# Benchtop welding positioner

**Who it is for**
- Builders of small welding stations, who bolt it to their bench and wire it to their welder.
- Their users weld round joints on tubes, flanges and hubs. Turning the work by hand gives uneven seams.

**What it is**
- A powered turntable that tilts, with a hand-operated chuck and a torch stand.
- 600 a year.

**Work**
- 50 kg with the table level and 25 kg at any tilt, its centre up to 100 mm off the axis and 100 mm ahead of the chuck's face.
- Outside diameters of 90 to 170 mm and 330 to 360 mm; bores of 165 to 230 mm.
- Work of 450 mm diameter turns freely with the table upright.
- A 55 mm passage through the middle for long work or purge hoses.
- Work is changed without loose tools.

**Motion**
- Rotation both ways, 1 to 15 r/min, 35 N m, 80 W drive. It holds still at a stop or power cut.
- Tilt from 0 to 90 degrees by hand, with at most 80 N. It stays where it is left.

**Torch**
- Barrels of 22 to 30 mm.
- 350 mm of height adjustment and 100 mm of reach.
- The setting survives a change of tilt.

**Electrical**
- 220 V, 50 Hz, with earth.
- Pedal or timed running, which also starts the welder. One stop control ends both.
- 300 A of welding current returns from the turning work without harming the bearings.

**Fit**
- At most 650 mm wide with everything turning and the torch over the work.
- Work sits at most 475 mm above the bench.
- At most 65 kg, for two people to lift.
- M10 bench bolts. The table also takes the builder's own chucks, with three M8 screws on a 120 mm circle.

**Surroundings**
- Dry workshop with spatter and grinding dust.

The designer's answer:

**1. Loads first**

- Rotation: 25 kg at 100 mm off the axis asks 25 × 9.81 × 0.1 = 24.5 N m.
- Tilt: the load's centre is 230 mm from the tilt axis along the spindle and 100 mm across it. The worst lever is √(230² + 100²) = 251 mm, which gives 62 N m. Table, chuck and torch stand add about 30 N m by estimate, so I size the tilt for 92 N m.
- Tipping: at the worst tilt the load hangs 251 − 208 = 43 mm ahead of the feet, 245 × 0.043 = 10.5 N m. The machine's own weight holds that down, with about 574 × 0.208 − 30 = 89 N m, and the bench bolts cover the rest.

**2. The spindle crosses the tilt axis, 288 mm above the bench**

A table on a cantilevered arm leaves more room below, but puts the whole load on one bearing. I hang a welded head between two side plates instead. The height is a compromise: the chuck's levers sweep a 239 mm radius and pass 49 mm above the bench with the table upright, while level work on the jaws' low step sits at 432 mm.

The side plates are 4 mm steel with both upright edges folded outward. Flat 10 mm plate would weigh about 2.5 kg a side against 1.3 kg.

**3. Keep the middle open**

A motor in line with the spindle would block the passage. The gearmotor therefore hangs beside it and drives a gear round the spindle. The C45 spindle has a 65 mm bore and runs in two sealed 75 × 105 × 16 ball bearings, 50 mm between centres. Upright, the workpiece puts 245 × 248 / 50 = 1.2 kN on the upper one. Both sit in one turned sleeve, so their alignment doesn't depend on the weldment.

**4. Spur gears and a brake for rotation**

- 80 W at 1,800 r/min is 0.42 N m. The gearhead's 30:1 and an 18 to 72 tooth pair make 120:1, so the table turns at 15 r/min. At 70% efficiency it gets 35 N m.
- A self-locking worm would need no brake, but passes less than half the power: at most 25 N m, which the load alone uses up.
- At 35 N m the tooth force is 35 / 0.072 = 486 N, or 517 N across the gearhead's shaft. The shaft is rated for 600 N.
- Spur gears run backward, so a spring-applied 0.5 N m brake sits on the motor. It holds 0.5 × 120 = 60 N m at the table.

**5. A worm for tilt**

A clamp lever with a free pivot would drop 92 N m into the user's hands when loosened. A single-start worm on a 60-tooth pitch holds by itself and needs 15 turns for the full range. At about 40% efficiency the handle asks 92 / 60 / 0.4 / 0.067 = 57 N.

The worm pushes along its shaft with 92 / 0.0602 = 1.5 kN, taken by one thrust bearing for each direction. Worm and sector teeth are induction-hardened. A peg in a groove of the sector stops the travel at 0 and 90 degrees. The handwheel is at the rear, because a shaft toward the front would cross the levers' sweep.

Under vibration the worm alone might let the load sink, which can turn its shaft with at most 92 / 60 = 1.5 N m. A split clamp behind the rear worm block therefore grips the shaft by hand. Its M6 wing screw sits 33 mm from the clamp's thin bend and the shaft 9.5 mm, so at a friction of 0.1, 400 N hold 400 × 33 / 9.5 × 0.1 × 0.015 = 2.1 N m. With some 240 N to bend the clamp shut, the wings ask 640 × 0.2 × 0.006 = 0.8 N m.

**6. A scroll chuck turned by two fixed levers**

A keyed chuck needs a loose key. Here two levers turn a spiral of 10 mm pitch, which moves three jaws by 55 mm. The stepped jaws grip 80 to 190 mm and 294 to 404 mm outside, and 146 to 256 mm inside. With 40 N m on the levers and an assumed friction of 0.1 on the spiral, 100 mm out, each jaw presses with 40 / 3 / (0.01 / 2π + 0.1 × 0.1) = 1.15 kN; at a friction of 0.15 the three hold about 520 N against slip.

The inner steps are 35 mm high and the outer ones 56 mm. At equal height, solid discs of 330 to 360 mm would meet the inner steps; so they lie on top of them, and the outer steps grip them with the 21 mm above.

Wound past 55 mm, the spiral would push the jaws out of their slots. A 5 mm pin in the chuck body stops one jaw there, and through the spiral all three. With 60 N m on the levers it takes 60 / (0.01 / 2π + 0.1 × 0.1) = 5.2 kN, or 132 MPa in its two sections.

The chuck is centred by a groove in the table and held by three M8 screws on 120 mm. Three slots in the table take M8 clamping bolts.

**7. The torch stand tilts with the head**

A column on the bench would need resetting after every change of tilt. Mine stands on a bracket bolted to the head, parallel to the spindle and 318 mm behind it, outside the levers' sweep. Rack and pinion move the carriage 403 mm and the arm 120 mm. A disc spring under each knob keeps them from running down when the lock screws are slack.

**8. A separate path for welding current**

Current through the bearings would pit their balls. A 32 × 20 mm copper-graphite brush presses on the table from below: 300 A over 6.4 cm² is 47 A/cm². Its brass holder is insulated from the head.

**9. Controls and leads**

The sheet-steel box stands off the left plate. Its latching red button cuts the supply to motor, brake and welder's trigger relay. The welder's relay also needs the drive's at-speed contact, so the arc starts only on a turning table. The motor lead is clipped to the left plate and loops past the pivot with slack for the whole tilt. The three rear sockets differ in size or poles, so no plug fits the wrong one.

**Making, at 600 a year**

- Side plates, guards, box and levers: laser-cut, and folded where needed. No press tools.
- Head: laser-cut S235 plates, welded, then faced and bored so that both trunnions line up.
- Spindle, sleeve, trunnions and pivot housings: turned, with related seats in one chucking where possible.
- Gears, sector and pinions: hobbed.
- Chuck body: cast iron, milled. Jaws: milled 16MnCr5, case-hardened and ground.
- Torch clamps, slide housing and knobs: investment-cast A356, since their hollow, blended shapes would waste much bar. Bores and slits are machined.
- Bought: gearmotor with brake, bearings, drive, timer, relays, switches, handwheel, brush and pedal.

**Assembly and service**

1. Weld and coat the stand, head and bracket.
2. Press the bearings into the bare sleeve by their outer rings. Screw the gear to the spindle, then press this cartridge on by the lower inner ring, so no force passes through the balls.
3. Fit spindle, gearmotor, pinion, trunnions, sector, guards and brush to the head.
4. Close the side frames round the head, with tie rods between them, then fit the worm and its clamp.
5. Add table, chuck, control box and torch stand.

A hole in the gear guard reaches the pinion's set screw, so the motor comes out through the head's underside with the table in place. The head is tilted upright for this, as the tie rods block the way down. The brush comes off with its holder, by two screws.

**Check against the brief**

- Payload: drive and brake are sufficient by calculation, with 35 and 60 against 24.5 N m. With the table level, 50 kg ask at most 490 × 0.1 + 30 = 79 N m of the tilt, which is sized for 92. Grip: missed on 90 mm work with its centre 100 mm off the axis, where the jaws hold 520 × 0.045 = 23 N m against the load's 24.5. The levers must be pulled with 60 N m for it, with the lock pin in, which gives 23 × 60 / 40 = 35 N m. Should the spiral's friction be 0.15, only 60 / (0.01 / 2π + 0.15 × 0.1) × 0.15 × 0.045 = 24.4 N m are left, so this grip is to be tested. Grip on long work is to be tested.
- Both directions: met, by a switch on the panel. Top speed and drive power: met, 15 r/min and 80 W. Torque: to be tested, since 35 N m rests on an assumed 70% efficiency. Steadiness at 1 r/min: to be tested, as there is no encoder.
- Holding at a stop: met, 60 against 24.5 N m.
- Tilt range: met, 0 to 90 degrees between the groove's ends. Effort, about 57 N: to be tested. Holding: to be tested under vibration, since the 4.8 degree lead is only just below a greased friction angle of about 6. So that the load can't sink, the hand clamp on the worm shaft holds 2.1 N m by calculation, against the 92 / 60 = 1.5 N m that the load can turn it with at most.
- Passage: met, 65 mm through spindle and table. Below about 25 degrees of tilt, long work can meet the tie rods under the head, and short of upright the bench limits its length.
- Grip diameters: met, with solid discs of 330 to 360 mm on top of the inner steps.
- Upright swing: met, 288 mm from axis to bench against the 225 mm needed.
- Tool-free work change: met, by the chuck's levers.
- Torch barrels: met, 19 to 35 mm. Height and reach: met, 403 and 120 mm, with the arm swung clear of the work. Setting kept through tilt: met, as the stand tilts with the head.
- Supply, pedal and timed running, common stop: met, by a 220 V drive with earthed lead, a switch for pedal or timer, and the red button ahead of both.
- Current return: to be tested at 300 A. Copper-graphite usually carries 20 to 30 A/cm² without a pause, not 47, so the brush's maker must confirm it for the welder's duty cycle, or a second brush must go in.
- Width: met, 568 mm from the box's lid screws to the lever tips. Work height: met, 432 mm, or 432 + 21 = 453 mm for discs on the inner steps.
- Mass: about 58.5 kg by the pieces' volumes, to be weighed.
- Bench bolts and chuck pattern: met, 11 mm holes for M10 and three M8 threads on 120 mm.
- Spatter and dust: missed at the tilt worm, whose greased teeth lie open and need a cover. The spindle bearings are sealed and the table's gears guarded.

**Weak spots**

- Tightening the chuck with 40 N m while the load pulls the same way asks 65 N m of a 60 N m brake. At that limit the gearhead's shaft carries 60 / 0.072 / cos 20° = 887 N, above its rated 600 N. Tighten with the heavy side down. A tapered lock pin between head and table must take the torque instead of the gearhead, up to 24.5 + 60 = 85 N m for 90 mm work, with a switch that keeps the drive off while it is in. The pin's seat on the head, its holes in the table and the switch's leads into the box have to be worked out.
- Outside diameters between 190 and 294 mm have no jaw step as mounted. Such work is held by its bore or clamped to the table.
- With the column turned as drawn, the torch pivot comes no nearer than about 145 mm to the spindle axis, so the torch must slant in.
- The levers turn with the table, and their 49 mm above the bench can crush a hand, which needs 100 mm (ISO 13854). A guard round the lower sweep has to be worked out.
- The need for an emergency stop is missed, as the red button is small and has no mushroom head. A latching mushroom-head emergency stop must take its place in the same circuit. A 40 mm head would cover part of the switches 25 mm to either side, so the panel's layout and the wires behind it have to be worked out.

The model below doesn't yet have the lock pin, the emergency stop or the levers' guard. All three hold up its release, as they guard people.

design.py (build123d, millimetres) builds the pieces and their assembly, and ends with product, the parts list, where each made piece names the folder of its shop programs. Its other words: bodies: what moves as one, the first standing still; joins: how the copies of a body hold; joints: a tree, each at 0 in the pose drawn; stops: copies that meet at the end of a range; couples: gears, screws, belts and cables; cables: drawn only; order: each copy with the way it comes from, and how far; show: about six seconds of the product at work; beside: lies by the product; carries: the load of its use; yearly: how many are made in a year; spec: the ratings, loads, sizes and flows of such a product; drives: what moves each axis; tools: tool points with their payload. Part 1 of 4:

FILE: design.py
"""Benchtop welding positioner with a 300 mm lever chuck and a torch stand."""
import math
from functools import cache

from build123d import *


# ---- Pose
TILT = 38  # of the table from level
SPIN = 1  # of the table
LEVER_ANGLE = 28  # of the chuck levers on the table
COLUMN_TURN = 13
LIFT = 246  # of the column clamp above the column's foot
SWING = -3  # of the slide housing on its swivel
ARM_OUT = 152  # from the slide housing to the wrist
TORCH_ANGLE = -25
WING_ANGLE = 35  # of the torch clamp's wing nut

# ---- Metric fasteners, by thread
PITCH = {3: 0.5, 4: 0.7, 5: 0.8, 6: 1, 8: 1.25, 12: 1.75}
CORE = {3: 2.5, 4: 3.3, 5: 4.2, 6: 5, 8: 6.8, 12: 10.2}  # tap drills
CLEAR = {3: 3.4, 4: 4.5, 5: 5.5, 6: 6.6, 8: 9}
SOCKET_HEAD = {3: (5.5, 2.5), 4: (7, 3), 5: (8.5, 4), 6: (10, 5), 8: (13, 6)}  # ISO 4762: head, key
PAN_HEAD = {3: (5.6, 2.4), 4: (8, 3.1), 5: (9.5, 3.7)}  # ISO 7045: across, high
COUNTERBORE = {5: 9.5, 6: 11, 8: 14}
SINK = 2.24  # ISO 10642: head over thread
WASHER_T = 1.6  # ISO 7089, M6 and M8
EDGE = 0.5  # lead-in chamfer, and the break of an edge that a hand meets
RUN = 0.05  # play of a running fit, off the shaft
TIGHT = 0.02  # interference of a bearing's ring
PRESS = 0.05  # interference of a bush in an H7 bore
END_PLAY = 0.2
BLEND = 1.5  # in the corners of castings
PRESSURE_ANGLE = 20

# ---- Stand
PIVOT_HEIGHT = 288
FOOT_X, FOOT, FOOT_WALL = 185, 40, 3
FOOT_FRONT, FOOT_LENGTH = -208, 400
ANCHOR_D, ANCHOR_IN = 11, 14  # for M10 anchors
PLATE_X, PLATE_T, PLATE_BEND = 177, 4, 4
PLATE_FRONT, PLATE_REAR, PLATE_FLANGE = -49, 82, 19
PLATE_FOOT = FOOT - PIVOT_HEIGHT  # heights on the plate count from the pivot
PLATE_CROWN, PLATE_TOP, FRONT_FLANGE_TOP = 46, 50, -24
TIE_D, TIE_THREAD = 14, 16
TIE_AT = [(-26, -210), (58, -210)]
STANDOFF_D, STANDOFF_L, STANDOFF_THREAD, STANDOFF_FLATS, STANDOFF_FLATS_L = 14, 34, 12.5, 12, 7
STANDOFF_AT = [(y, z) for y in (-19, 58) for z in (-45, -173)]
CLIPS_AT, CLIP_REACH, CLIP_RISE, CLIP_T = [(40, -140), (-22, -118)], 11.5, 5.3, 1.6  # P-clips of the motor lead

# ---- Tilt pivots
PIVOT_D, PIVOT_SPIGOT, PIVOT_PCD = 76, 44, 58
JOURNAL_D, BUSH_OD, BUSH_FLANGE, BUSH_FLANGE_T, BUSH_L = 25, 32, 39, 3.5, 20  # sintered bush
SHOULDER_X = 160  # the head's shoulders, between the bushes
HOUSING_T = PLATE_X - SHOULDER_X - END_PLAY - BUSH_FLANGE_T
HOUSING_SPIGOT = 3.5
RING_T, RING_SEAT = 8, 5
CAP_D, CAP_T = 70, 2.5
CAP_X = PLATE_X + PLATE_T + RING_SEAT + EDGE
TRUNNION_FLANGE, TRUNNION_PCD, TRUNNION_PILOT, TRUNNION_PILOT_L, TRUNNION_THREAD = 7, 52, 30, 8, 16

# ---- Tilt worm: single start, 4.8 degrees of lead, so it holds the load by itself
# Upright with 25 kg, 87 N m press the flanks with 1800 MPa, where teeth of 50 HRC bear 2500; the mesh is brushed with lithium EP2 grease.
WORM_MODULE, SECTOR_TEETH, WORM_PITCH_D, WORM_BACKLASH = 2, 60, 24, 0.15
LEAD_ANGLE = math.degrees(math.asin(WORM_MODULE / WORM_PITCH_D))
SECTOR_MODULE = WORM_MODULE / math.cos(math.radians(LEAD_ANGLE))  # in its own plane
WORM_LEAD = math.pi * SECTOR_MODULE
SECTOR_R = SECTOR_MODULE * SECTOR_TEETH / 2
WORM_CENTRES = SECTOR_R + WORM_PITCH_D / 2
WORM_RISE = 20  # toward the handwheel
WORM_OD, WORM_ROOT, WORM_NECK = WORM_PITCH_D + 2 * WORM_MODULE, WORM_PITCH_D - 2.5 * WORM_MODULE, 18.5
WORM_THREAD, WORM_SHAFT, WORM_PHASE = 34, 15, 100
WORM_BUSH_OD, WORM_BUSH_L = 21, 15
THRUST_OD, THRUST_H, THRUST_BALL, THRUST_BALLS = 28, 9, 4.762, 12  # a 51102 each way, so that 25 kg are raised with 60 N on the handle
THRUST_SEAT, WORM_COLLAR, WORM_COLLAR_L = 29, 22, 2.5
BLOCK_IN, BLOCK_T, BLOCK_H, BLOCK_NOSE, BLOCK_SCREWS, BLOCK_THREAD = 32, 18, 36, 16, 24, 10
BASE_L, BASE_T, BASE_SEAT, BASE_RIB, BASE_RIB_W, BASE_SLOT_R = 110, 10, 8, 16, 15, 3
BLOCK_MIDDLE = BLOCK_IN + BLOCK_T / 2
WORM_CLAMP_T, WORM_CLAMP_X, WORM_CLAMP_Y, WORM_CLAMP_RING, WORM_CLAMP_PINCH, WORM_CLAMP_THREAD = 12, 12, (-18, 30), 23, 23.5, 10
WORM_CLAMP_SCREWS = [(-6, -13.5), (-6, 13.5)]
THRUST_DEPTH = BLOCK_T - WORM_BUSH_L
WORM_SHOULDER = BLOCK_IN + THRUST_DEPTH - THRUST_H - END_PLAY / 2
SECTOR_T, SECTOR_SPAN, SECTOR_BORE, SECTOR_FILLET, SECTOR_COUNTERBORE = 20, 126, 30, 8, 9
TILT_RANGE = 90
SECTOR_ANGLE = WORM_RISE - 90 - TILT_RANGE / 2  # on the head
WORM_X = SHOULDER_X - SECTOR_T / 2
STOP_D, STOP_R, STOP_L, STOP_THREAD, STOP_GROOVE, STOP_DEPTH = 14, 46, 22, 10, 15, 6
WHEEL_SEAT, WHEEL_SEAT_D, WHEEL_HUB_L, WHEEL_HUB_D = 116, 12, 24, 28
WHEEL_D, WHEEL_RIM, WHEEL_DISH, WHEEL_SPOKE = 148, 12, 37, 10
HANDLE_D, HANDLE_L = 15, 80
KEY, KEY_L, KEY_DEPTH, KEY_RISE = 4, 20, 2.5, 1.8  # DIN 6885 A 4 x 4 x 20, and its keyways
WORM_END_THREAD = 12

# ---- Head: heights count from the tilt axis
HEAD_LEFT, HEAD_RIGHT = -SHOULDER_X + TRUNNION_FLANGE, SHOULDER_X - SECTOR_T - TRUNNION_FLANGE
HEAD_W, HEAD_TOP, HEAD_BOTTOM, HEAD_WALL, HEAD_END_T = 132, 31, -50, 8, 9
HEAD_INSIDE = (HEAD_LEFT + HEAD_END_T, HEAD_RIGHT - HEAD_END_T)
HEAD_CEILING = HEAD_TOP - HEAD_WALL
SPINDLE_X = 11
COVER_T, COVER_FROM, COVER_HOLE, COVER_SCREW_X, COVER_THREAD = 1.5, -50, 68, (-40, 100), 10

# ---- Spindle, on two 61915 bearings
SPINDLE_BORE = 65
BEARING_D, BEARING_OD, BEARING_W, BEARING_SPAN = 75, 105, 16, 50
BEARING_SEAT = BEARING_OD - TIGHT  # M7
BEARING_TOP = 40
BEARING_BOTTOM = BEARING_TOP - BEARING_SPAN - BEARING_W
SLEEVE_OD, SLEEVE_FLANGE, SLEEVE_FLANGE_T, SLEEVE_SHOULDER, SLEEVE_PCD = 115, 154, 10, 100, 134
SPACER_OD, SPACER_BORE = 82, 75.2
SPACER_L = BEARING_SPAN - BEARING_W
NUT_OD, NUT_FACE, NUT_H, NUT_PITCH = 98, 84, 14, 2  # KMK15
SPINDLE_END, SPINDLE_RELIEF_D, SPINDLE_RELIEF = -42, 72, 4.15
SPINDLE_WAIST, SPACER_LAND = 74.6, 3  # the upper bearing slips over the waist; the lands beside it centre the spacer
SPINDLE_SEAT, SPINDLE_FLANGE, SPINDLE_PCD, SPINDLE_SPIGOT, SPINDLE_SPIGOT_L = 80, 112, 95, 75, 3
TABLE_Z, TABLE_D, TABLE_T, TABLE_RECESS, TABLE_COUNTERBORE = 73, 315, 11.5, 3.5, 6.5
TABLE_SCREW_ANGLE = 30
TABLE_SLOT, TABLE_SLOT_R, TEE_W, TEE_DEPTH = 9, (80, 108), 16.5, 5.5  # for M8 T-bolts DIN 787, or a nut and washer: 11.5 clear over guard, band and brush holder
REGISTER_D, REGISTER_H, REGISTER_W, REGISTER_GROOVE, REGISTER_DEPTH = 146, 2.5, 4.5, 6, 3  # the chuck's lip, centred by a groove in the table

# ---- Table drive: 1800 rpm, 30 to 1 in the gearhead, 4 to 1 after it
MODULE, PINION_TEETH, GEAR_TEETH, BACKLASH = 2, 18, 72, 0.1
GEAR_Z, GEAR_T = 44, 18
GEAR_TOP = GEAR_Z + GEAR_T
PINION_X = SPINDLE_X - MODULE * (PINION_TEETH + GEAR_TEETH) / 2
PINION_Z, PINION_HUB_D, PINION_HUB_L, PINION_T = 33, 24, 10, 20
GEARHEAD, GEARHEAD_L, GEARHEAD_PCD, GEARHEAD_OFFSET, GEARHEAD_BOSS, GEARHEAD_BOSS_L = 90, 62, 104, 18, 34, 7  # 90 mm frame, motor flange included
MOTOR_X = PINION_X - GEARHEAD_OFFSET
MOTOR_D, MOTOR_CAN_L, MOTOR_CAP_L, MOTOR_SHAFT, MOTOR_SHAFT_L, MOTOR_KEY_Z = 90, 92, 28, 15, 38, 24
MOTOR_KEY, MOTOR_KEY_L, MOTOR_KEY_DEPTH, MOTOR_KEY_RISE = 5, 25, 3, 2.3  # DIN 6885 A 5 x 5 x 25, and its keyways
BRAKE_D, BRAKE_L, PINION_SCREW_L = 60, 32, 4
GUARD_T, GUARD_X, GUARD_TOP, GUARD_BOTTOM, GUARD_END, GUARD_ARC = 1.5, (-155, -41), 67, 8, 42, 59
GUARD_SCREWS, GUARD_KEYHOLE = [(-130, 15), (-49, 15)], 8
BAND_SPAN, BAND_H, BAND_SCREWS, BAND_THREAD = 260, 35, (-90, 0, 90), 9

# ---- Weld current return
BRUSH_X, BRUSH_Y, BRUSH, BRUSH_L = SPINDLE_X - 92, 96, (32, 20), 30
INSULATOR_T, INSULATOR_W = 4, 48
HOLDER_W, HOLDER_DEPTH, HOLDER_TOP, HOLDER_H, HOLDER_FOOT, HOLDER_FOOT_T = 44, 42, 66, 62, 26, 6
HOLDER_Y = HEAD_W / 2 + INSULATOR_T
HOLDER_SCREWS = [(BRUSH_X + dx, -10) for dx in (-12, 12)]
POCKET_DEPTH, POCKET_R, SPRING_HOLE, SPRING_SEAT = 30, 4.5, 13, 44
SPRING_D, SPRING_WIRE, SPRING_FREE, SPRING_COILS = 12, 1.2, 38, 7  # 35 N new, 14 N with 10 mm worn away
SPRING_L = TABLE_Z - BRUSH_L - (HOLDER_TOP - SPRING_SEAT)
STUD_Y, STUD_Z, STUD_L, STUD_THREAD, LOCK_WASHER_T = 98, 12, 16, 15, 2
LUG_CHANNEL, LUG_CHANNEL_DEPTH = 20.5, 2  # keeps the return lead's M8 lug, 20 wide, from turning as the head tilts
BRAID_Z, BRAID_SLOT, BRAID_SLOT_DEPTH, BRAID_THREAD, LUG_T, LUG_L = 49, 11, 22, 12, 2, 24
FERRULE_D, FERRULE_FLANGE, FERRULE_T = 9, 14, 2

# ---- Chuck: heights count from the table's face
CHUCK_D, CHUCK_BORE, CHUCK_H, CHUCK_PCD, CHUCK_COUNTERBORE = 300, 100, 40, 120, 14
PAD_W, PAD_H, PAD_SLOPE, PAD_BLEND = 54, 5, 12, 2
JAW_ANGLES = (90, 210, 330)
CHUCK_SCREW_ANGLE = 30
OILER_D, OILER_GRIP, OILER_R, OILER_ANGLE = 10, 0.03, 100, 150
HUB_D, HUB_PLAY, HUB_Z, RIM_Z, RECESS_D, CHUCK_WEB = 140, 0.2, 6, 10, 262, 7
RELIEF_R, RELIEF_Z, RELIEF_CORNER, RELIEF_DRAFT = (78, 123), 17, 10, 4  # cast pockets behind the face
RETAINER_D, RETAINER_T, RETAINER_ANGLE, RETAINER_THREAD = 164, 8, 60, 12
SCROLL_D, SCROLL_BASE, SCROLL_PITCH, RIDGE_W, RIDGE_H = 260, 9, 10, 4.8, 4
RIDGE_START, RIDGE_TURNS, RIDGE_ARCS = 75, 5, 12  # arcs a turn
SCROLL_Z = RETAINER_T + END_PLAY / 2
RECESS_Z = SCROLL_Z + SCROLL_BASE + RIDGE_H + END_PLAY
JAW_W, JAW_PLAY, SLOT_Z, GUIDE_W, GUIDE_Z, GUIDE_H = 20, 0.1, 17, 28, 27, 7
BASE_JAW_R, JAW_TOOTH, JAW_TOOTH_R = (46, 140), 4.9, (72, 135)
JAW_Z = CHUCK_H + PAD_H + END_PLAY
JAW_NOSE, JAW_STEP, JAW_HORN, JAW_TAIL = 40, 73, 147, 168
JAW_LOW, JAW_HIGH, JAW_TOP, JAW_BEVEL, JAW_COUNTERBORE = 14, 35, 56, 4, 8.5  # the outer steps grip discs that lie on the inner ones
JAW_SCREWS, JAW_THREAD, JAW_TRAVEL = (87, 109), 13, 55
JAW_PIN, JAW_PIN_L, JAW_PIN_AT = 5, 24, (141, 14.5)  # in the chuck body, beside the first jaw: ends the travel
TENON_W, TENON_H = 8, 3
SERRATION_W, SERRATION_DEPTH, SERRATION_Z = 1.5, 0.8, (19, 24, 29, 40, 45, 50)
LEVER_W, LEVER_T, LEVER_R, LEVER_SCREWS = 25, 5, (86, 239), (95, 123)
LEVER_THREAD, LEVER_HOLE = 6.2, 7.4  # blind and flat-bottomed, so that the spiral stays whole

# ---- Torch stand
BRACKET, BRACKET_WALL, BRACKET_TOP, BRACKET_END = 50, 3, 8, 340
BRACKET_PLATE, BRACKET_PLATE_T, BRACKET_SCREWS = (100, 66), 6, (76, 40)
BRACKET_Z = BRACKET_TOP - BRACKET / 2
COLUMN_Y, COLUMN_D, COLUMN_WALL, COLUMN_L = 318, 35, 3, 560
SOCKET_OD, SOCKET_PLAY, SOCKET_H, SOCKET_SCREWS = 42, 0.2, 40, (16, 31)  # set screws through weld nuts at the rear
ARM_D, ARM_WALL, ARM_L = 22, 3, 208
RACK_W, RACK_H, RACK_MODULE, RACK_SEAT, RACK_COUNTERBORE = 10, 7, 1, 2, 6
RACK_PITCH, RACK_CHANNEL = math.pi * RACK_MODULE, RACK_W + 0.4
COLUMN_RACK_Z, COLUMN_RACK_TEETH, COLUMN_RACK_SCREWS = 55, 137, 5
ARM_RACK_Z, ARM_RACK_TEETH, ARM_RACK_SCREWS = 28, 55, 2  # its screws lie beyond the pinion's run
RACK_SCREW_IN = 3  # teeth from the end
RACK_SLOT = 3  # between centres: the nylon rack slides under its rear screw as it swells
COLUMN_STOP, COLUMN_STOP_ANGLE, ARM_STOPS = 492, 55, (9, 204)  # screws that end the travel
FEED_TEETH, FEED_W, FEED_SHAFT, FEED_STUB, FEED_END, FEED_THREAD = 17, 12, 10, 8, 50, 8
FEED_CENTRES = RACK_H - RACK_MODULE + RACK_MODULE * FEED_TEETH / 2  # from the tube's skin
BOSS_D, BOSS_BORE, BOSS_BACK, BOSS_FRONT, BOSS_NOSE = 26, 20, 12, 24, 18
COLLAR_FLATS, COLLAR_T, BUSH_NOSE, BUSH_NOSE_L = 22, 7, 14, 1
DISC_OD, DISC_BORE, DISC_T, DISC_FREE, DISC_FITTED, SHIM_T = 20, 10.2, 0.5, 1.15, 0.7, 0.5  # under each knob: 250 N drag with 0.4 N m, twice what carriage and torch ask
KNOB_Z, KNOB_HUB, KNOB_PIN, KNOB_WALL, KNOB_LOBES, KNOB_GROOVE = BOSS_FRONT + COLLAR_T + DISC_FITTED + SHIM_T, 19, 9, 3, 8, 1.2
LIFT_KNOB, FEED_KNOB = (60, 46, 15), (44, 29, 11)  # across, long, rim
CLAMP_OD, CLAMP_DOWN, CLAMP_UP, CLAMP_NECK, CLAMP_NECK_H = 46, 30, 12, 41, 4
CLAMP_RIB, CLAMP_RIB_Y, CLAMP_BOSS_BACK, STUB_HOLE = 18, 30, 15, 17
PINCH_W, PINCH_Y, PINCH_REACH, PINCH_SLIT, PINCH_R = 20, -27, -36, 2, 11
PINCH_BOSS, PINCH_SEAT, PINCH_WASHER_T = 12, 20, 1
EAR_D, EAR_R, EAR_ANGLE, EAR_BLEND = 38, 46, 135, 10
SLIDE_OD, SLIDE_L, SLIDE_BAND, SLIDE_BAND_L = 30, 68, 32, 40
SLIDE_OFFSET, SLIDE_LUG_D, SLIDE_LUG_T = 36, 34, 16
TAB_W, TAB_T, TAB_X = 16, 24, -25
SWIVEL_D, SWIVEL_HEAD, SWIVEL_HEAD_H, SWIVEL_THREAD, SWIVEL_SLOT, SWIVEL_PIN_Z = 12, 16, 20, 15, 5.2, 13
SWIVEL_WASHER, SWIVEL_WASHER_T, SWIVEL_ANGLE = 32, 3, -115
HANDLE_ROD, HANDLE_BALL, HANDLE_REACH, HANDLE_TONGUE = 10, 15, 54, 10.5
WRIST_OD, WRIST_BORE, WRIST_X, WRIST_BAND, WRIST_BAND_L = 40, 32, (-26, 15), 43, 25
WRIST_NECK, WRIST_PLUG, WRIST_LUG, WRIST_LUG_T, WRIST_LUG_Y = 29, 25, 17, 16, -28
BARREL_END, BARREL_HOLLOW, BARREL_COLLAR, BARREL_COLLAR_L = -27, 24, 37, 7
BARREL_GROOVE, BARREL_SLOT = 28.6, 6  # a set screw's tip runs in it
VEE_X, VEE_T, VEE_L, VEE_H, VEE, VEE_BACK, VEE_BACK_L = 75, (17, 20), 72, 34, 13, 6, 30
VEE_OPENING, TORCH_NUT_H = 25, 6.8  # for torches of 19 to 35
EJECTOR_D, EJECTOR_DEPTH, EJECTORS_AT = 4.5, 0.3, [(-12, -19), (-18, 0), (-12, 14)]  # round marks on top of the torch clamp
SWING_BOLT_Y, SWING_BOLT_PIN, SWING_BOLT_L, EYE_D, EYE_T, PIN_D = 25, 9, 70, 14, 8, 4

# ---- Control box: built on its right wall, with x to the rear and y down
BOX_X, BOX_FRONT, BOX_TOP = -(PLATE_X + PLATE_T + STANDOFF_L), -55, 269
BOX_W, BOX_L, BOX_H, BOX_T, BOX_BEND, BOX_LIP, BOX_HOOD = 99, 242, 207, 1.2, 1.5, 18, 22
BOX_SCREW_X, BOX_SCREW_IN, BOX_SEAM = (22, 220), 10, 0.2
PANEL_COLUMNS, PANEL_ROWS, PANEL_HOLE = (25, 50, 75), (33, 83), 12.2  # right to left, top to bottom
TOGGLES = [(PANEL_COLUMNS[0], PANEL_ROWS[0]), (PANEL_COLUMNS[0], PANEL_ROWS[1]), (PANEL_COLUMNS[2], PANEL_ROWS[1])]  # power, direction, mode
BUTTONS = [(PANEL_COLUMNS[2], PANEL_ROWS[0]), (PANEL_COLUMNS[1], PANEL_ROWS[0]), (PANEL_COLUMNS[1], PANEL_ROWS[1])]  # lamp, reset, stop
POT_AT, POT_HOLE = (PANEL_COLUMNS[1], 112), 8.3
TIMER_AT, TIMER_CUT, TIMER_FACE, TIMER_DEPTH = (PANEL_COLUMNS[1], 154), 45, 48, 80  # DIN 48 x 48
FUSE_AT, GLAND_AT, GLAND_HOLE = (50, 30), (50, 180), 16.2  # rear wall
SOCKETS_AT, SOCKETS = [(50, 70), (50, 105), (50, 140)], [(20, 5), (20, 2), (16, 2)]  # motor, pedal, welder: size and poles differ, so no plug fits a wrong one
WELD_AT = (80, 140)  # weld on or off, beside the welder's socket
DRIVE_AT, DRIVE, DRIVE_SCREWS = (150, 85), (104, 90, 52), 116
TRANSFORMER_AT, TRANSFORMER, TRANSFORMER_SCREWS = (66, 62), (40, 50, 42), 60  # EI 48
RELAYS_AT, RELAY_SCREWS = [(165, 147), (165, 175)], 60
EARTH_AT, COVER_EARTH_AT, EARTH_LUG_T, EARTH_WASHER_T = (222, 195), (205, 120), 0.8, 0.5
CLINCH_HOLE = 5.4

UP = (Align.CENTER, Align.CENTER, Align.MIN)
CUT = Mode.SUBTRACT


# ---- Features
def polar(radius, angle):
    return radius * math.cos(math.radians(angle)), radius * math.sin(math.radians(angle))


def circle_of(diameter, count, start=0):
    return [polar(diameter / 2, start + 360 * k / count) for k in range(count)]


def facing(origin, z_dir, x_dir=None):
    """A place whose z points along z_dir."""
    return Plane(origin=origin, x_dir=x_dir, z_dir=z_dir).location


def rod(diameter, z0, z1, mode=Mode.ADD):
    with Locations((0, 0, min(z0, z1))):
        Cylinder(diameter / 2, abs(z1 - z0), align=UP, mode=mode)


def block(x0, x1, y0, y1, z0, z1, mode=Mode.ADD):
    with Locations(((x0 + x1) / 2, (y0 + y1) / 2, (z0 + z1) / 2)):
        Box(abs(x1 - x0), abs(y1 - y0), abs(z1 - z0), mode=mode)


def hexagon(across, z0, z1, mode=Mode.ADD):
    with BuildSketch(Plane.XY.offset(z0)) as outline:
        RegularPolygon(across / 2, 6, major_radius=False)
    extrude(outline.sketch, amount=z1 - z0, mode=mode)


def tapped(thread, depth):
    """A blind thread down from z = 0, and the drilled room under it."""
    rod(thread, -depth, 0, CUT)
    rod(CORE[thread], -depth - 2.5 * PITCH[thread], 0, CUT)


def drill_point(diameter):
    Cone(diameter / 2, 0, 0.3 * diameter, align=UP, mode=CUT)


def countersunk(thread, depth):
    """A hole down from z = 0 for an ISO 10642 screw."""
    rod(CLEAR[thread], -depth, 0, CUT)
    with Locations((0, 0, -SINK * thread / 2)):
        Cone(0, SINK * thread / 2, SINK * thread / 2, align=UP, mode=CUT)


def break_rims(part, *rims, size=EDGE):
    """Chamfers the circular edges given as (diameter, z)."""
    circles = part.edges().filter_by(GeomType.CIRCLE)
    chamfer([e for e in circles if any(abs(e.radius - d / 2) < 1e-3 and abs(e.center().Z - z) < 1e-3 for d, z in rims)], size)


def inside_corners(part):
    """The edges at which two faces make a hollow corner."""
    solid, found = part.part, []
    for edge in solid.edges():
        normals = [face.normal_at(edge @ 0.5) for face in solid.faces() if any(edge.is_same(e) for e in face.edges())]
        if len(normals) == 2 and normals[0].dot(normals[1]) < 0.98 and solid.is_inside(edge @ 0.5 + (normals[0] - normals[1]).normalized() * 0.05):
            found.append(edge)
    return found


def gear_outline(module, teeth, backlash):
    """Involute teeth, the first on +x."""
    pitch, angle = module * teeth / 2, math.radians(PRESSURE_ANGLE)
    base, root, tip = pitch * math.cos(angle), pitch - 1.25 * module, pitch + module

    def half(radius):
        roll = math.acos(base / max(radius, base))
        return math.degrees((math.pi * module / 2 - backlash) / (2 * pitch) + math.tan(angle) - angle - math.tan(roll) + roll)

    flank = (max(base, root), pitch, tip)
    with BuildSketch() as outline:
        with BuildLine():
            for k in range(teeth):
                middle, step = 360 * k / teeth, 360 / teeth
                for side in (-1, 1):
                    ThreePointArc(*[polar(r, middle + side * half(r)) for r in flank])
                    if root < base:
                        Line(polar(root, middle + side * half(root)), polar(base, middle + side * half(root)))
                CenterArc((0, 0), tip, middle - half(tip), 2 * half(tip))
                CenterArc((0, 0), root, middle + half(root), step - 2 * half(root))
        make_face()
    return outline.sketch


def bend_section(thickness, radius, leg):
    """A right-angle bend that starts at the origin along +x and rises to leg, outside."""
    outer = radius + thickness
    with BuildSketch() as section:
        with Locations((0, outer)):
            Circle(outer)
            Circle(radius, mode=CUT)
        Rectangle(outer, outer, align=Align.MIN, mode=Mode.INTERSECT)
        with Locations((radius, outer)):
            Rectangle(thickness, leg - outer, align=Align.MIN)
    return section.sketch


def flange(start, end, thickness, radius, leg, up=(0, 0, 1)):
    """Folds a flange up from the sheet's edge start to end; the sheet lies to the left of that edge."""
    along = Vector(end) - Vector(start)
    plane = Plane(end, along.cross(Vector(up)), -along)
    extrude(plane * bend_section(thickness, radius, leg), amount=along.length, dir=plane.z_dir)


def square_tube(size, wall):
    with BuildSketch() as section:
        RectangleRounded(size, size, 1.5 * wall)
        RectangleRounded(size - 2 * wall, size - 2 * wall, 0.5 * wall, mode=CUT)
    return section.sketch


# ---- Stand
def make_foot():
    with BuildPart() as foot:
        extrude(Plane.XZ * Pos(0, FOOT / 2) * square_tube(FOOT, FOOT_WALL), amount=FOOT_LENGTH / 2, both=True)
        for way in (-1, 1):
            split(bisect_by=Plane((0, way * FOOT_LENGTH / 2, 0), z_dir=(0, -way, -1)))
            with Locations((0, way * (FOOT_LENGTH / 2 - ANCHOR_IN))):
                rod(ANCHOR_D, 0, FOOT_WALL, CUT)
    return foot.part


def on_worm(along, across):
    """A point on the side plate, from the middle of the worm: toward the handwheel, and away from the pivot."""
    (x0, y0), (x1, y1) = polar(along, WORM_RISE), polar(WORM_CENTRES + across, WORM_RISE - 90)
    return x0 + x1, y0 + y1


BLOCK_SCREWS_AT = [on_worm(way * BLOCK_MIDDLE, side * BLOCK_SCREWS / 2) for way in (-1, 1) for side in (-1, 1)]
STOP_AT = polar(STOP_R, WORM_RISE - 90)
WEB_FRONT, WEB_REAR = PLATE_FRONT + PLATE_T + PLATE_BEND, PLATE_REAR - PLATE_T - PLATE_BEND


@cache
def side_plate():
    """What both plates share: x to the rear, y up from the pivot, z outward."""
    with BuildPart() as plate:
        with BuildSketch():
            Polygon((WEB_FRONT, PLATE_FOOT), (WEB_REAR, PLATE_FOOT), (WEB_REAR, PLATE_TOP), (0, PLATE_CROWN), (WEB_FRONT, 0), align=None)
            Circle(PLATE_CROWN)
            with Locations((WEB_FRONT - PLATE_T, FRONT_FLANGE_TOP + PLATE_T / 2)):
                SlotOverall(4 * PLATE_T, PLATE_T, mode=CUT)  # bend relief
            Circle(PIVOT_SPIGOT / 2 + 0.2, mode=CUT)
            with Locations(*circle_of(PIVOT_PCD, 4, 45)):
                Circle(CLEAR[5] / 2, mode=CUT)
            with Locations(*TIE_AT):
                Circle(CLEAR[8] / 2, mode=CUT)
        extrude(amount=PLATE_T)
        flange((WEB_FRONT, FRONT_FLANGE_TOP, 0), (WEB_FRONT, PLATE_FOOT, 0), PLATE_T, PLATE_BEND, PLATE_FLANGE)
        flange((WEB_REAR, PLATE_FOOT, 0), (WEB_REAR, PLATE_TOP, 0), PLATE_T, PLATE_BEND, PLATE_FLANGE)
        fillet([e for e in plate.edges().filter_by(Axis.X).group_by(Axis.Z)[-1] if e.center().Y > PLATE_FOOT], PLATE_T)
    return plate.part


def make_right_plate():
    with BuildPart() as plate:
        add(side_plate())
        with Locations(*BLOCK_SCREWS_AT):
            rod(CLEAR[6], 0, PLATE_T, CUT)
        with Locations(STOP_AT):
            rod(CLEAR[8], 0, PLATE_T, CUT)
    return plate.part


def make_left_plate():
    with BuildPart() as plate:
        add(side_plate())
        with Locations(*STANDOFF_AT):
            rod(CLEAR[6], 0, PLATE_T, CUT)
        with Locations(*CLIPS_AT):
            rod(CLEAR[5], 0, PLATE_T, CUT)
        mirror(about=Plane.YZ, mode=Mode.REPLACE)
    return plate.part


def make_tie_rod():
    with BuildPart() as tie:
        rod(TIE_D, -PLATE_X, PLATE_X)
        with Locations(*[facing((0, 0, way * PLATE_X), (0, 0, way)) for way in (-1, 1)]):
            tapped(8, TIE_THREAD + 2)
    return tie.part


def make_standoff():
    with BuildPart() as standoff:
        rod(STANDOFF_D, 0, STANDOFF_L)
        break_rims(standoff, (STANDOFF_D, 0), (STANDOFF_D, STANDOFF_L))
        with Locations((0, 0, STANDOFF_L), facing((0, 0, 0), (0, 0, -1))):
            tapped(6, STANDOFF_THREAD)
        with PolarLocations(STANDOFF_FLATS / 2, 2, 90):  # for a spanner
            block(0, STANDOFF_D, -STANDOFF_D, STANDOFF_D, STANDOFF_L - STANDOFF_FLATS_L, STANDOFF_L, CUT)
    return standoff.part


# ---- Tilt axis
def make_pivot_housing():
    with BuildPart() as housing:
        rod(PIVOT_D, -HOUSING_T, 0)
        rod(PIVOT_SPIGOT, 0, HOUSING_SPIGOT)
        rod(BUSH_OD, -HOUSING_T, HOUSING_SPIGOT, CUT)  # H7, for the bush
        break_rims(housing, (PIVOT_D, -HOUSING_T), (BUSH_OD, -HOUSING_T), (PIVOT_SPIGOT, HOUSING_SPIGOT))
        with Locations(*circle_of(PIVOT_PCD, 4, 45)):
            rod(5, -HOUSING_T, 0, CUT)
    return housing.part


def make_pivot_ring():
    with BuildPart() as ring:
        rod(PIVOT_D, 0, RING_T)
        rod(JOURNAL_D + 1, 0, RING_T, CUT)
        rod(CAP_D + 1, RING_SEAT, RING_T, CUT)
        break_rims(ring, (PIVOT_D, RING_T))
        with Locations(*[(x, y, RING_SEAT) for x, y in circle_of(PIVOT_PCD, 4, 45)]):
            countersunk(5, RING_SEAT)
    return ring.part


def make_pivot_cap():
    with BuildPart() as cap:
        with BuildSketch():
            Circle(CAP_D / 2)
            Circle(CLEAR[8] / 2, mode=CUT)
        extrude(amount=CAP_T)
    return cap.part


def trunnion_end(seat):
    return CAP_X - SHOULDER_X + seat + TRUNNION_FLANGE


def trunnion(seat):
    """From the head's end outward: flange, a seat of that length, journal."""
    end = trunnion_end(seat)
    with BuildPart() as stub:
        rod(TRUNNION_PILOT - RUN, -TRUNNION_PILOT_L, 0)
        rod(PIVOT_D, 0, TRUNNION_FLANGE)
        rod(JOURNAL_D - RUN, 0, end)
        if seat:
            rod(SECTOR_BORE - RUN, 0, TRUNNION_FLANGE + seat - EDGE)
            break_rims(stub, (SECTOR_BORE - RUN, TRUNNION_FLANGE + seat - EDGE))
        break_rims(stub, (TRUNNION_PILOT - RUN, -TRUNNION_PILOT_L), (PIVOT_D, TRUNNION_FLANGE), (JOURNAL_D - RUN, end))
        with Locations((0, 0, end)):
            tapped(8, TRUNNION_THREAD)
    return stub.part


def make_left_trunnion():
    with BuildPart() as stub:
        add(trunnion(0))
        with Locations(*[(x, y, TRUNNION_FLANGE) for x, y in circle_of(TRUNNION_PCD, 4, 45)]):
            countersunk(8, TRUNNION_FLANGE)
    return stub.part


def make_right_trunnion():
    with BuildPart() as stub:
        add(trunnion(SECTOR_T))
        with Locations(*circle_of(TRUNNION_PCD, 4, 45)):
            rod(CLEAR[8], 0, TRUNNION_FLANGE, CUT)
    return stub.part


SECTOR_SCREWS_AT = circle_of(TRUNNION_PCD, 4, 45 - SECTOR_ANGLE)


def sector_outline(radius):
    with BuildSketch() as outline:
        with BuildLine():
            rim = CenterArc((0, 0), radius, -SECTOR_SPAN / 2, SECTOR_SPAN)
            Polyline(rim @ 1, (0, 0), rim @ 0)
        make_face()
        Circle(PIVOT_D / 2)
        fillet([v for v in outline.vertices() if v.X > 0 and math.hypot(v.X, v.Y) < PIVOT_D / 2 + 1], SECTOR_FILLET)
    return outline.sketch


def make_tilt_sector():
    twist = math.degrees(SECTOR_T * math.tan(math.radians(LEAD_ANGLE)) / SECTOR_R)
    teeth = gear_outline(SECTOR_MODULE, SECTOR_TEETH, WORM_BACKLASH).face().rotate(Axis.Z, -twist / 2)
    sweep_angle = TILT_RANGE - math.degrees((STOP_GROOVE - STOP_D) / STOP_R)
    with BuildPart() as sector:
        add(Solid.extrude_linear_with_rotation(teeth, (0, 0, 0), (0, 0, SECTOR_T), twist))
        extrude(sector_outline(SECTOR_R + 2 * WORM_MODULE), amount=SECTOR_T, dir=(0, 0, 1), mode=Mode.INTERSECT)
        with BuildSketch(Plane.XY.offset(SECTOR_T)):  # the ends of this groove are the stops for level and upright
            with BuildLine():
                track = CenterArc((0, 0), STOP_R, -sweep_angle / 2, sweep_angle)
            SlotArc(track, STOP_GROOVE)
        extrude(amount=-STOP_DEPTH, mode=CUT)
        rod(SECTOR_BORE, 0, SECTOR_T, CUT)
        with Locations(*SECTOR_SCREWS_AT):
            rod(CLEAR[8], 0, SECTOR_T, CUT)
            rod(COUNTERBORE[8], SECTOR_T - SECTOR_COUNTERBORE, SECTOR_T, CUT)
    return sector.part


STOP_Y, BASE_RIB_Y = WORM_CENTRES - STOP_R, BLOCK_H / 2 + EDGE


def make_worm_base():
    """Takes the worm's thrust and the stop's push, so that they meet here and not in the thin side plate. x is along the worm, y toward the pivot."""
    with BuildPart() as base:
        block(-BASE_L / 2, BASE_L / 2, -BLOCK_H / 2, BASE_RIB_Y, 0, BASE_T)
        block(-BASE_L / 2, BASE_L / 2, BASE_RIB_Y, BASE_RIB_Y + BASE_RIB_W, 0, BASE_RIB)
        with Locations((0, STOP_Y)):
            rod(STOP_D, 0, STOP_L)  # runs in the sector's groove
        break_rims(base, (STOP_D, STOP_L))
        with BuildSketch(Plane.XY.offset(BASE_SEAT)):  # the blocks slide in these to set the mesh
            with Locations(*[(way * (BLOCK_MIDDLE - RUN), BASE_RIB_Y + BASE_SLOT_R) for way in (-1, 1)]):
                RectangleRounded(BLOCK_T + 2 * RUN, 2 * BLOCK_H, BASE_SLOT_R, align=(Align.CENTER, Align.MAX))
        extrude(amount=BASE_RIB, mode=CUT)
        with GridLocations(2 * BLOCK_MIDDLE, BLOCK_SCREWS, 2, 2):
            rod(CLEAR[6], 0, BASE_SEAT, CUT)
        with Locations(facing((0, STOP_Y, 0), (0, 0, -1))):
            tapped(8, STOP_THREAD)
    return base.part


WORM_START, WORM_END = -BLOCK_IN - BLOCK_T, WHEEL_SEAT + WHEEL_HUB_L - EDGE
WORM_KEY_Z = WHEEL_SEAT + WHEEL_HUB_L / 2
WORM_GAP = WORM_LEAD / 2 - 2.5 * WORM_MODULE * math.tan(math.radians(PRESSURE_ANGLE))  # at the root


def make_worm_shaft():
    depth = (WORM_OD - WORM_ROOT) / 2 + EDGE
    mouth = WORM_GAP / 2 + depth * math.tan(math.radians(PRESSURE_ANGLE))
    with BuildSketch(Plane.XZ) as gap:
        Polygon((WORM_ROOT / 2, -WORM_GAP / 2), (WORM_ROOT / 2 + depth, -mouth), (WORM_ROOT / 2 + depth, mouth), (WORM_ROOT / 2, WORM_GAP / 2), align=None)
    turn = sweep(gap.sketch, Helix(WORM_LEAD, WORM_LEAD, WORM_PITCH_D / 2), is_frenet=True)
    with BuildPart() as shaft:
        rod(WORM_OD, -WORM_THREAD / 2, WORM_THREAD / 2)
        break_rims(shaft, (WORM_OD, -WORM_THREAD / 2), (WORM_OD, WORM_THREAD / 2), size=WORM_MODULE)
        for k in range(-4, 4):
            add(Pos(0, 0, k * WORM_LEAD) * Rot(0, 0, WORM_PHASE) * turn, mode=CUT)
        rod(WORM_NECK, -WORM_SHOULDER, WORM_SHOULDER)
        for way in (-1, 1):
            rod(WORM_COLLAR, way * (WORM_SHOULDER - WORM_COLLAR_L), way * WORM_SHOULDER)
        rod(WORM_SHAFT - RUN, WORM_START, WHEEL_SEAT)
        rod(WHEEL_SEAT_D - RUN, WHEEL_SEAT, WORM_END)
        break_rims(shaft, (WORM_SHAFT - RUN, WORM_START), (WORM_SHAFT - RUN, WHEEL_SEAT), (WHEEL_SEAT_D - RUN, WORM_END))
        with BuildSketch(Plane((KEY_DEPTH - WHEEL_SEAT_D / 2, 0, WORM_KEY_Z), (0, 0, 1), (-1, 0, 0))):
            SlotOverall(KEY_L, KEY)
        extrude(amount=KEY_DEPTH, mode=CUT)
        with Locations((0, 0, WORM_END)):
            tapped(5, WORM_END_THREAD)
    return shaft.part


WORM_REACH = PLATE_X - WORM_X
BLOCK_REACH = WORM_REACH - BASE_SEAT


def make_worm_block():
    with BuildPart() as bearing:
        block(-BLOCK_NOSE, BLOCK_REACH, -BLOCK_H / 2, BLOCK_H / 2, 0, BLOCK_T)
        chamfer(bearing.edges().filter_by(Axis.Z).group_by(Axis.X)[0], BLOCK_H / 5)
        rod(WORM_BUSH_OD, 0, BLOCK_T, CUT)  # H7, for the bush
        rod(THRUST_SEAT, 0, THRUST_DEPTH, CUT)
        break_rims(bearing, (THRUST_SEAT, 0), (WORM_BUSH_OD, BLOCK_T))
        with Locations(*[facing((BLOCK_REACH, side * BLOCK_SCREWS / 2, BLOCK_T / 2), (1, 0, 0)) for side in (-1, 1)]):
            tapped(6, BLOCK_THREAD)
        with Locations(*[(x, y, BLOCK_T) for x, y in WORM_CLAMP_SCREWS]):  # the rear block carries the clamp
            tapped(4, WORM_CLAMP_THREAD)
    return bearing.part


def make_worm_clamp():
    """Holds the worm shaft by hand. The half toward the side plate bends at the thin ring; the other is screwed to the block."""
    with BuildPart() as clamp:
        block(-WORM_CLAMP_X, 0, *WORM_CLAMP_Y, 0, WORM_CLAMP_T)
        block(0, WORM_CLAMP_X, 0, WORM_CLAMP_Y[1], 0, WORM_CLAMP_T)
        rod(WORM_CLAMP_RING, 0, WORM_CLAMP_T)
        rod(WORM_SHAFT, 0, WORM_CLAMP_T, CUT)
        break_rims(clamp, (WORM_SHAFT, 0))
        block(-PINCH_SLIT / 2, PINCH_SLIT / 2, 0, WORM_CLAMP_Y[1], 0, WORM_CLAMP_T, CUT)
        with Locations(*WORM_CLAMP_SCREWS):
            rod(CLEAR[4], 0, WORM_CLAMP_T, CUT)
        with Locations(facing((0, WORM_CLAMP_PINCH, WORM_CLAMP_T / 2), (-1, 0, 0))):
            rod(CLEAR[6], 0, WORM_CLAMP_X, CUT)
            rod(6, -WORM_CLAMP_X, 0, CUT)
    return clamp.part


# ---- Head
SLEEVE_SCREWS_AT = [(SPINDLE_X + x, y) for x, y in circle_of(SLEEVE_PCD, 4, 45)]
MOTOR_SCREWS_AT = [(MOTOR_X + x, y) for x, y in circle_of(GEARHEAD_PCD, 4, 45)]
BRACKET_SCREWS_AT = [(a * BRACKET_SCREWS[0] / 2, b * BRACKET_SCREWS[1] / 2) for a in (-1, 1) for b in (-1, 1)]
COVER_SCREWS_AT = [(x, side * (HEAD_W - HEAD_WALL) / 2) for x in COVER_SCREW_X for side in (-1, 1)]


def make_head_top():
    with BuildPart() as top:
        block(*HEAD_INSIDE, -HEAD_W / 2, HEAD_W / 2, 0, HEAD_WALL)
        for diameter, places in ((SLEEVE_OD, [(SPINDLE_X, 0)]), (GEARHEAD_BOSS, [(PINION_X, 0)]), (CLEAR[6], SLEEVE_SCREWS_AT), (6, MOTOR_SCREWS_AT)):
            with Locations(*places):
                rod(diameter, 0, HEAD_WALL, CUT)
    return top.part


SIDE_THREADS = {8: [(SPINDLE_X + x, BRACKET_Z + z) for x, z in BRACKET_SCREWS_AT], 6: HOLDER_SCREWS, 4: GUARD_SCREWS}


def make_head_side():
    """Front and rear are alike, so bracket and brush can go on either."""
    with BuildPart() as side:
        block(*HEAD_INSIDE, HEAD_BOTTOM, HEAD_CEILING, 0, HEAD_WALL)
        for thread, places in SIDE_THREADS.items():
            with Locations(*places):
                rod(thread, 0, HEAD_WALL, CUT)
        with Locations(*[facing((x, HEAD_BOTTOM, HEAD_WALL / 2), (0, -1, 0)) for x in COVER_SCREW_X]):
            tapped(4, COVER_THREAD)
    return side.part


def make_head_end():
    """Faced and bored after welding, so that the trunnions stand in line and the head's length is true."""
    with BuildPart() as end:
        block(-HEAD_W / 2, HEAD_W / 2, HEAD_BOTTOM, HEAD_TOP, -HEAD_END_T, 0)
        rod(TRUNNION_PILOT, -HEAD_END_T, 0, CUT)
        break_rims(end, (TRUNNION_PILOT, 0))
        with Locations(*circle_of(TRUNNION_PCD, 4, 45)):
            rod(8, -HEAD_END_T, 0, CUT)
    return end.part


def make_head_cover():
    with BuildPart() as cover:
        block(COVER_FROM, HEAD_RIGHT - 2, -HEAD_W / 2, HEAD_W / 2, -COVER_T, 0)
        fillet(cover.edges().filter_by(Axis.Z), 2)
        with Locations((SPINDLE_X, 0)):
            rod(COVER_HOLE, -COVER_T, 0, CUT)
        with Locations(*COVER_SCREWS_AT):
            rod(CLEAR[4], -COVER_T, 0, CUT)
    return cover.part


SLEEVE_TOP, SLEEVE_BOTTOM = HEAD_TOP + SLEEVE_FLANGE_T, BEARING_BOTTOM - 1
BAND_SCREW_Z = HEAD_TOP + SLEEVE_FLANGE_T / 2


def make_bearing_sleeve():
    with BuildPart() as sleeve:
        rod(SLEEVE_OD - 2 * RUN, SLEEVE_BOTTOM, HEAD_TOP)
        rod(SLEEVE_FLANGE, HEAD_TOP, SLEEVE_TOP)
        rod(SLEEVE_SHOULDER, SLEEVE_BOTTOM, SLEEVE_TOP, CUT)
        rod(BEARING_SEAT, SLEEVE_BOTTOM, BEARING_BOTTOM + BEARING_W, CUT)
        rod(BEARING_SEAT, BEARING_TOP - BEARING_W, SLEEVE_TOP, CUT)
        break_rims(sleeve, (SLEEVE_OD - 2 * RUN, SLEEVE_BOTTOM), (SLEEVE_FLANGE, SLEEVE_TOP), (BEARING_SEAT, SLEEVE_TOP), (BEARING_SEAT, SLEEVE_BOTTOM), size=2 * EDGE)
        with Locations(*circle_of(SLEEVE_PCD, 4, 45)):
            rod(6, HEAD_TOP, SLEEVE_TOP, CUT)
        with Locations(*[facing((*polar(SLEEVE_FLANGE / 2, a), BAND_SCREW_Z), polar(1, a)) for a in BAND_SCREWS]):
            tapped(4, BAND_THREAD)
    return sleeve.part


def make_bearing_spacer():
    """Between the inner rings, as long as the sleeve's shoulder."""
    with BuildPart() as spacer:
        rod(SPACER_OD, 0, SPACER_L)
        rod(SPACER_BORE, 0, SPACER_L, CUT)
        break_rims(spacer, (SPACER_OD, SPACER_L), (SPACER_BORE, SPACER_L))
    return spacer.part


TABLE_SCREWS_AT = circle_of(SPINDLE_PCD, 4, TABLE_SCREW_ANGLE)
GEAR_SCREWS_AT = circle_of(SPINDLE_PCD, 4, TABLE_SCREW_ANGLE + 45)
SPINDLE_TOP = TABLE_Z + SPINDLE_SPIGOT_L
WAIST_Z = (BEARING_BOTTOM + BEARING_W + SPACER_LAND, BEARING_TOP - BEARING_W - SPACER_LAND)


def make_spindle():
    with BuildPart() as spindle:
        rod(BEARING_D, SPINDLE_END, BEARING_BOTTOM)  # M75 x 2, 6g
        rod(SPINDLE_WAIST, *WAIST_Z)
        for seat in zip((BEARING_BOTTOM, BEARING_TOP), WAIST_Z):
            rod(BEARING_D + TIGHT / 2, *seat)  # k5
        rod(SPINDLE_SEAT - RUN, BEARING_TOP, GEAR_TOP)
        rod(SPINDLE_FLANGE, GEAR_TOP, TABLE_Z)
        rod(SPINDLE_SPIGOT - RUN, TABLE_Z, SPINDLE_TOP)
        with BuildSketch(Plane.XY.offset(BEARING_BOTTOM + 1)):  # thread relief
            Circle(SPINDLE_SEAT / 2)
            Circle(SPINDLE_RELIEF_D / 2, mode=CUT)
        extrude(amount=-SPINDLE_RELIEF, mode=CUT)
        rod(SPINDLE_BORE, SPINDLE_END, SPINDLE_TOP, CUT)
        break_rims(spindle, (BEARING_D, SPINDLE_END), size=1.5)
        break_rims(spindle, (SPINDLE_SEAT - RUN, BEARING_TOP), (SPINDLE_SPIGOT - RUN, SPINDLE_TOP), (SPINDLE_FLANGE, TABLE_Z), (SPINDLE_BORE, SPINDLE_END))
        with Locations(*TABLE_SCREWS_AT):
            rod(6, GEAR_TOP, TABLE_Z, CUT)
        with Locations(*[(x, y, TABLE_Z) for x, y in GEAR_SCREWS_AT]):
            countersunk(6, TABLE_Z - GEAR_TOP)
    return spindle.part


def make_spindle_gear():
    with BuildPart() as gear:
        extrude(gear_outline(MODULE, GEAR_TEETH, BACKLASH), amount=GEAR_T, dir=(0, 0, 1))
        rod(SPINDLE_SEAT, 0, GEAR_T, CUT)
        break_rims(gear, (SPINDLE_SEAT, GEAR_T), size=2 * EDGE)
        with Locations(*GEAR_SCREWS_AT):
            rod(6, 0, GEAR_T, CUT)
    return gear.part


def make_pinion():
    with BuildPart() as pinion:
        extrude(Pos(0, 0, PINION_HUB_L) * gear_outline(MODULE, PINION_TEETH, BACKLASH), amount=PINION_T, dir=(0, 0, 1))
        rod(PINION_HUB_D, 0, PINION_HUB_L)
        rod(MOTOR_SHAFT, 0, PINION_HUB_L + PINION_T, CUT)  # H7, for the gearhead's shaft
        break_rims(pinion, (PINION_HUB_D, 0), (MOTOR_SHAFT, 0))
        block(0, MOTOR_SHAFT / 2 + MOTOR_KEY_RISE, -MOTOR_KEY / 2, MOTOR_KEY / 2, 0, PINION_HUB_L + PINION_T, CUT)
        with Locations(facing((0, 0, PINION_HUB_L / 2), (-1, 0, 0))):
            rod(4, 0, PINION_HUB_D, CUT)
    return pinion.part


GUARD_FLAT_X, GUARD_FLAT_Y = GUARD_X[0] + 2 * GUARD_T, HEAD_W / 2 - GUARD_T


def make_gear_guard():
    """Over the pinion; z = 0 is its top."""
    with BuildPart() as guard:
        block(GUARD_FLAT_X, GUARD_X[1], -GUARD_FLAT_Y, GUARD_FLAT_Y, -GUARD_T, 0)
        with Locations((SPINDLE_X, 0)):
            rod(2 * GUARD_ARC, -GUARD_T, 0, CUT)
        flange((GUARD_FLAT_X + GUARD_T, GUARD_FLAT_Y, 0), (GUARD_X[1], GUARD_FLAT_Y, 0), GUARD_T, GUARD_T, GUARD_TOP - GUARD_BOTTOM, (0, 0, -1))
        flange((GUARD_X[1], -GUARD_FLAT_Y, 0), (GUARD_FLAT_X + GUARD_T, -GUARD_FLAT_Y, 0), GUARD_T, GUARD_T, GUARD_TOP - GUARD_BOTTOM, (0, 0, -1))
        flange((GUARD_FLAT_X, GUARD_T - GUARD_FLAT_Y, 0), (GUARD_FLAT_X, GUARD_FLAT_Y - GUARD_T, 0), GUARD_T, GUARD_T, GUARD_TOP - GUARD_END, (0, 0, -1))
        with Locations(*[facing((x, 0, z - GUARD_TOP), (0, 1, 0)) for x, z in GUARD_SCREWS]):
            rod(CLEAR[4], -HEAD_W, HEAD_W, CUT)
        with Locations(facing((PINION_X, 0, PINION_Z + PINION_HUB_L / 2 - GUARD_TOP), (0, -1, 0))):
            rod(GUARD_KEYHOLE, 0, HEAD_W, CUT)  # to the pinion's set screw, so that the motor comes out with the table in place
    return guard.part


def make_gear_band():
    """Round the spindle gear, on the sleeve's flange."""
    with BuildPart() as band:
        with BuildSketch(Plane.XZ):
            with Locations((SLEEVE_FLANGE / 2, 0)):
                Rectangle(GUARD_T, BAND_H, align=Align.MIN)
        revolve(axis=Axis.Z, revolution_arc=BAND_SPAN)
        with Locations(*[facing((0, 0, SLEEVE_FLANGE_T / 2 - EDGE), polar(1, BAND_SPAN / 2 + a)) for a in BAND_SCREWS]):
            rod(CLEAR[4], 0, SLEEVE_FLANGE, CUT)
    return band.part

CHUCK_SCREWS_AT = circle_of(CHUCK_PCD, 3, CHUCK_SCREW_ANGLE)


def table_slots(width):
    with BuildSketch() as slots:
        with PolarLocations(sum(TABLE_SLOT_R) / 2, 3, CHUCK_SCREW_ANGLE):
            SlotCenterToCenter(TABLE_SLOT_R[1] - TABLE_SLOT_R[0], width)
    return slots.sketch


def make_table():
    with BuildPart() as table:
        rod(TABLE_D, 0, TABLE_T)
        rod(SPINDLE_BORE, 0, TABLE_T, CUT)
        extrude(table_slots(TABLE_SLOT), amount=TABLE_T, mode=CUT)
        extrude(table_slots(TEE_W), amount=TEE_DEPTH, mode=CUT)
        with BuildSketch(Plane.XY.offset(TABLE_T)):  # its outer wall centres the chuck
            Circle(REGISTER_D / 2)
            Circle(REGISTER_D / 2 - REGISTER_GROOVE, mode=CUT)
        extrude(amount=-REGISTER_DEPTH, mode=CUT)
        rod(SPINDLE_SPIGOT, 0, TABLE_RECESS, CUT)
        break_rims(table, (TABLE_D, TABLE_T), size=2 * EDGE)
        break_rims(table, (TABLE_D, 0), (SPINDLE_SPIGOT, 0), (SPINDLE_BORE, TABLE_T), (REGISTER_D, TABLE_T))
        chamfer([e for e in table.edges().group_by(Axis.Z)[-1] if REGISTER_D / 2 + 1 < math.hypot(e.center().X, e.center().Y) < TABLE_SLOT_R[1] + TABLE_SLOT], EDGE)  # the slots' mouths
        with Locations(*TABLE_SCREWS_AT):
            rod(CLEAR[6], 0, TABLE_T, CUT)
            rod(COUNTERBORE[6], TABLE_T - TABLE_COUNTERBORE, TABLE_T, CUT)
        with Locations(*CHUCK_SCREWS_AT):
            rod(8, 0, TABLE_T, CUT)
    return table.part


STUD_X = LUG_CHANNEL_DEPTH - HOLDER_W / 2


def make_brush_holder():
    """x from the brush's middle, y from the insulator, z from its top."""
    with BuildPart() as holder:
        block(-HOLDER_W / 2, HOLDER_W / 2, 0, HOLDER_DEPTH, -HOLDER_H, 0)
        block(-HOLDER_W / 2, HOLDER_W / 2, 0, HOLDER_FOOT_T, -HOLDER_H - HOLDER_FOOT, 0)
        with BuildSketch():
            with Locations((0, BRUSH_Y - HOLDER_Y)):
                RectangleRounded(*BRUSH, POCKET_R)
        extrude(amount=-POCKET_DEPTH, mode=CUT)
        with Locations((0, BRUSH_Y - HOLDER_Y)):
            rod(SPRING_HOLE, -SPRING_SEAT, 0, CUT)
        with Locations(*[facing((x - BRUSH_X, 0, z - HOLDER_TOP), (0, 1, 0)) for x, z in HOLDER_SCREWS]):
            rod(FERRULE_D, 0, HOLDER_FOOT_T, CUT)
        with Locations(facing((STUD_X, STUD_Y - HOLDER_Y, STUD_Z - HOLDER_TOP), (-1, 0, 0), (0, 1, 0))):  # for the welder's return lead
            block(-LUG_CHANNEL / 2, LUG_CHANNEL / 2, -HOLDER_H, HOLDER_H, 0, LUG_CHANNEL_DEPTH, CUT)
            tapped(8, STUD_THREAD)
        with Locations((0, BRUSH_Y - HOLDER_Y)):  # the braid rises in this slot as the brush wears
            block(0, HOLDER_W, -BRAID_SLOT / 2, BRAID_SLOT / 2, -BRAID_SLOT_DEPTH, 0, CUT)
        with Locations(facing((HOLDER_W / 2, BRUSH_Y - HOLDER_Y, STUD_Z - HOLDER_TOP), (1, 0, 0))):
            tapped(6, BRAID_THREAD)
    return holder.part


def make_brush_insulator():
    with BuildPart() as pad:
        with BuildSketch():
            RectangleRounded(INSULATOR_W, HOLDER_FOOT, 2)
            with Locations(*[(x - BRUSH_X, 0) for x, _ in HOLDER_SCREWS]):
                Circle(CLEAR[6] / 2, mode=CUT)
        extrude(amount=INSULATOR_T)
    return pad.part


def make_ferrule():
    """Keeps a screw off the brush holder."""
    with BuildPart() as ferrule:
        rod(FERRULE_FLANGE, 0, FERRULE_T)
        rod(FERRULE_D - END_PLAY, EDGE - HOLDER_FOOT_T, 0)
        rod(CLEAR[6], -HOLDER_FOOT_T, FERRULE_T, CUT)
    return ferrule.part


def make_brush_spring():
    with BuildPart() as spring:
        rod(SPRING_D, 0, SPRING_L)
        rod(SPRING_D - 2 * SPRING_WIRE, 0, SPRING_L, CUT)
    return spring.part


# ---- Chuck
RETAINER_SCREWS_AT = circle_of(CHUCK_PCD, 3, RETAINER_ANGLE)


def chuck_relief():
    """The three cast pockets between the guides, from the back of the body."""
    with BuildSketch(Plane.XY.offset(RELIEF_Z)) as outline:
        Circle(RELIEF_R[1])
        Circle(RELIEF_R[0], mode=CUT)
        with PolarLocations(CHUCK_D / 4, 3, JAW_ANGLES[0]):
            Rectangle(CHUCK_D / 2, PAD_W - 2 * PAD_H, mode=CUT)
        fillet(outline.vertices(), RELIEF_CORNER)
    with BuildPart() as relief:
        extrude(outline.sketch, amount=CHUCK_H - CHUCK_WEB - RELIEF_Z, dir=(0, 0, 1), taper=RELIEF_DRAFT)
        fillet(relief.edges().group_by(Axis.Z)[-1], 2 * BLEND)
    return relief.part


def pad_section(height):
    lean = math.tan(math.radians(PAD_SLOPE))
    foot, top = PAD_W / 2 + PAD_H * lean, PAD_W / 2 + (PAD_H - height) * lean
    with BuildSketch(Plane.YZ) as section:
        Polygon((-foot, CHUCK_H), (foot, CHUCK_H), (top, CHUCK_H + height), (-top, CHUCK_H + height), align=None)
        with Locations((0, CHUCK_H)):
            Rectangle(2 * (foot + PAD_H), 1, align=(Align.CENTER, Align.MAX))
        fillet([v for v in section.vertices() if abs(abs(v.X) - foot) < 1e-3], PAD_BLEND)
    return section.sketch
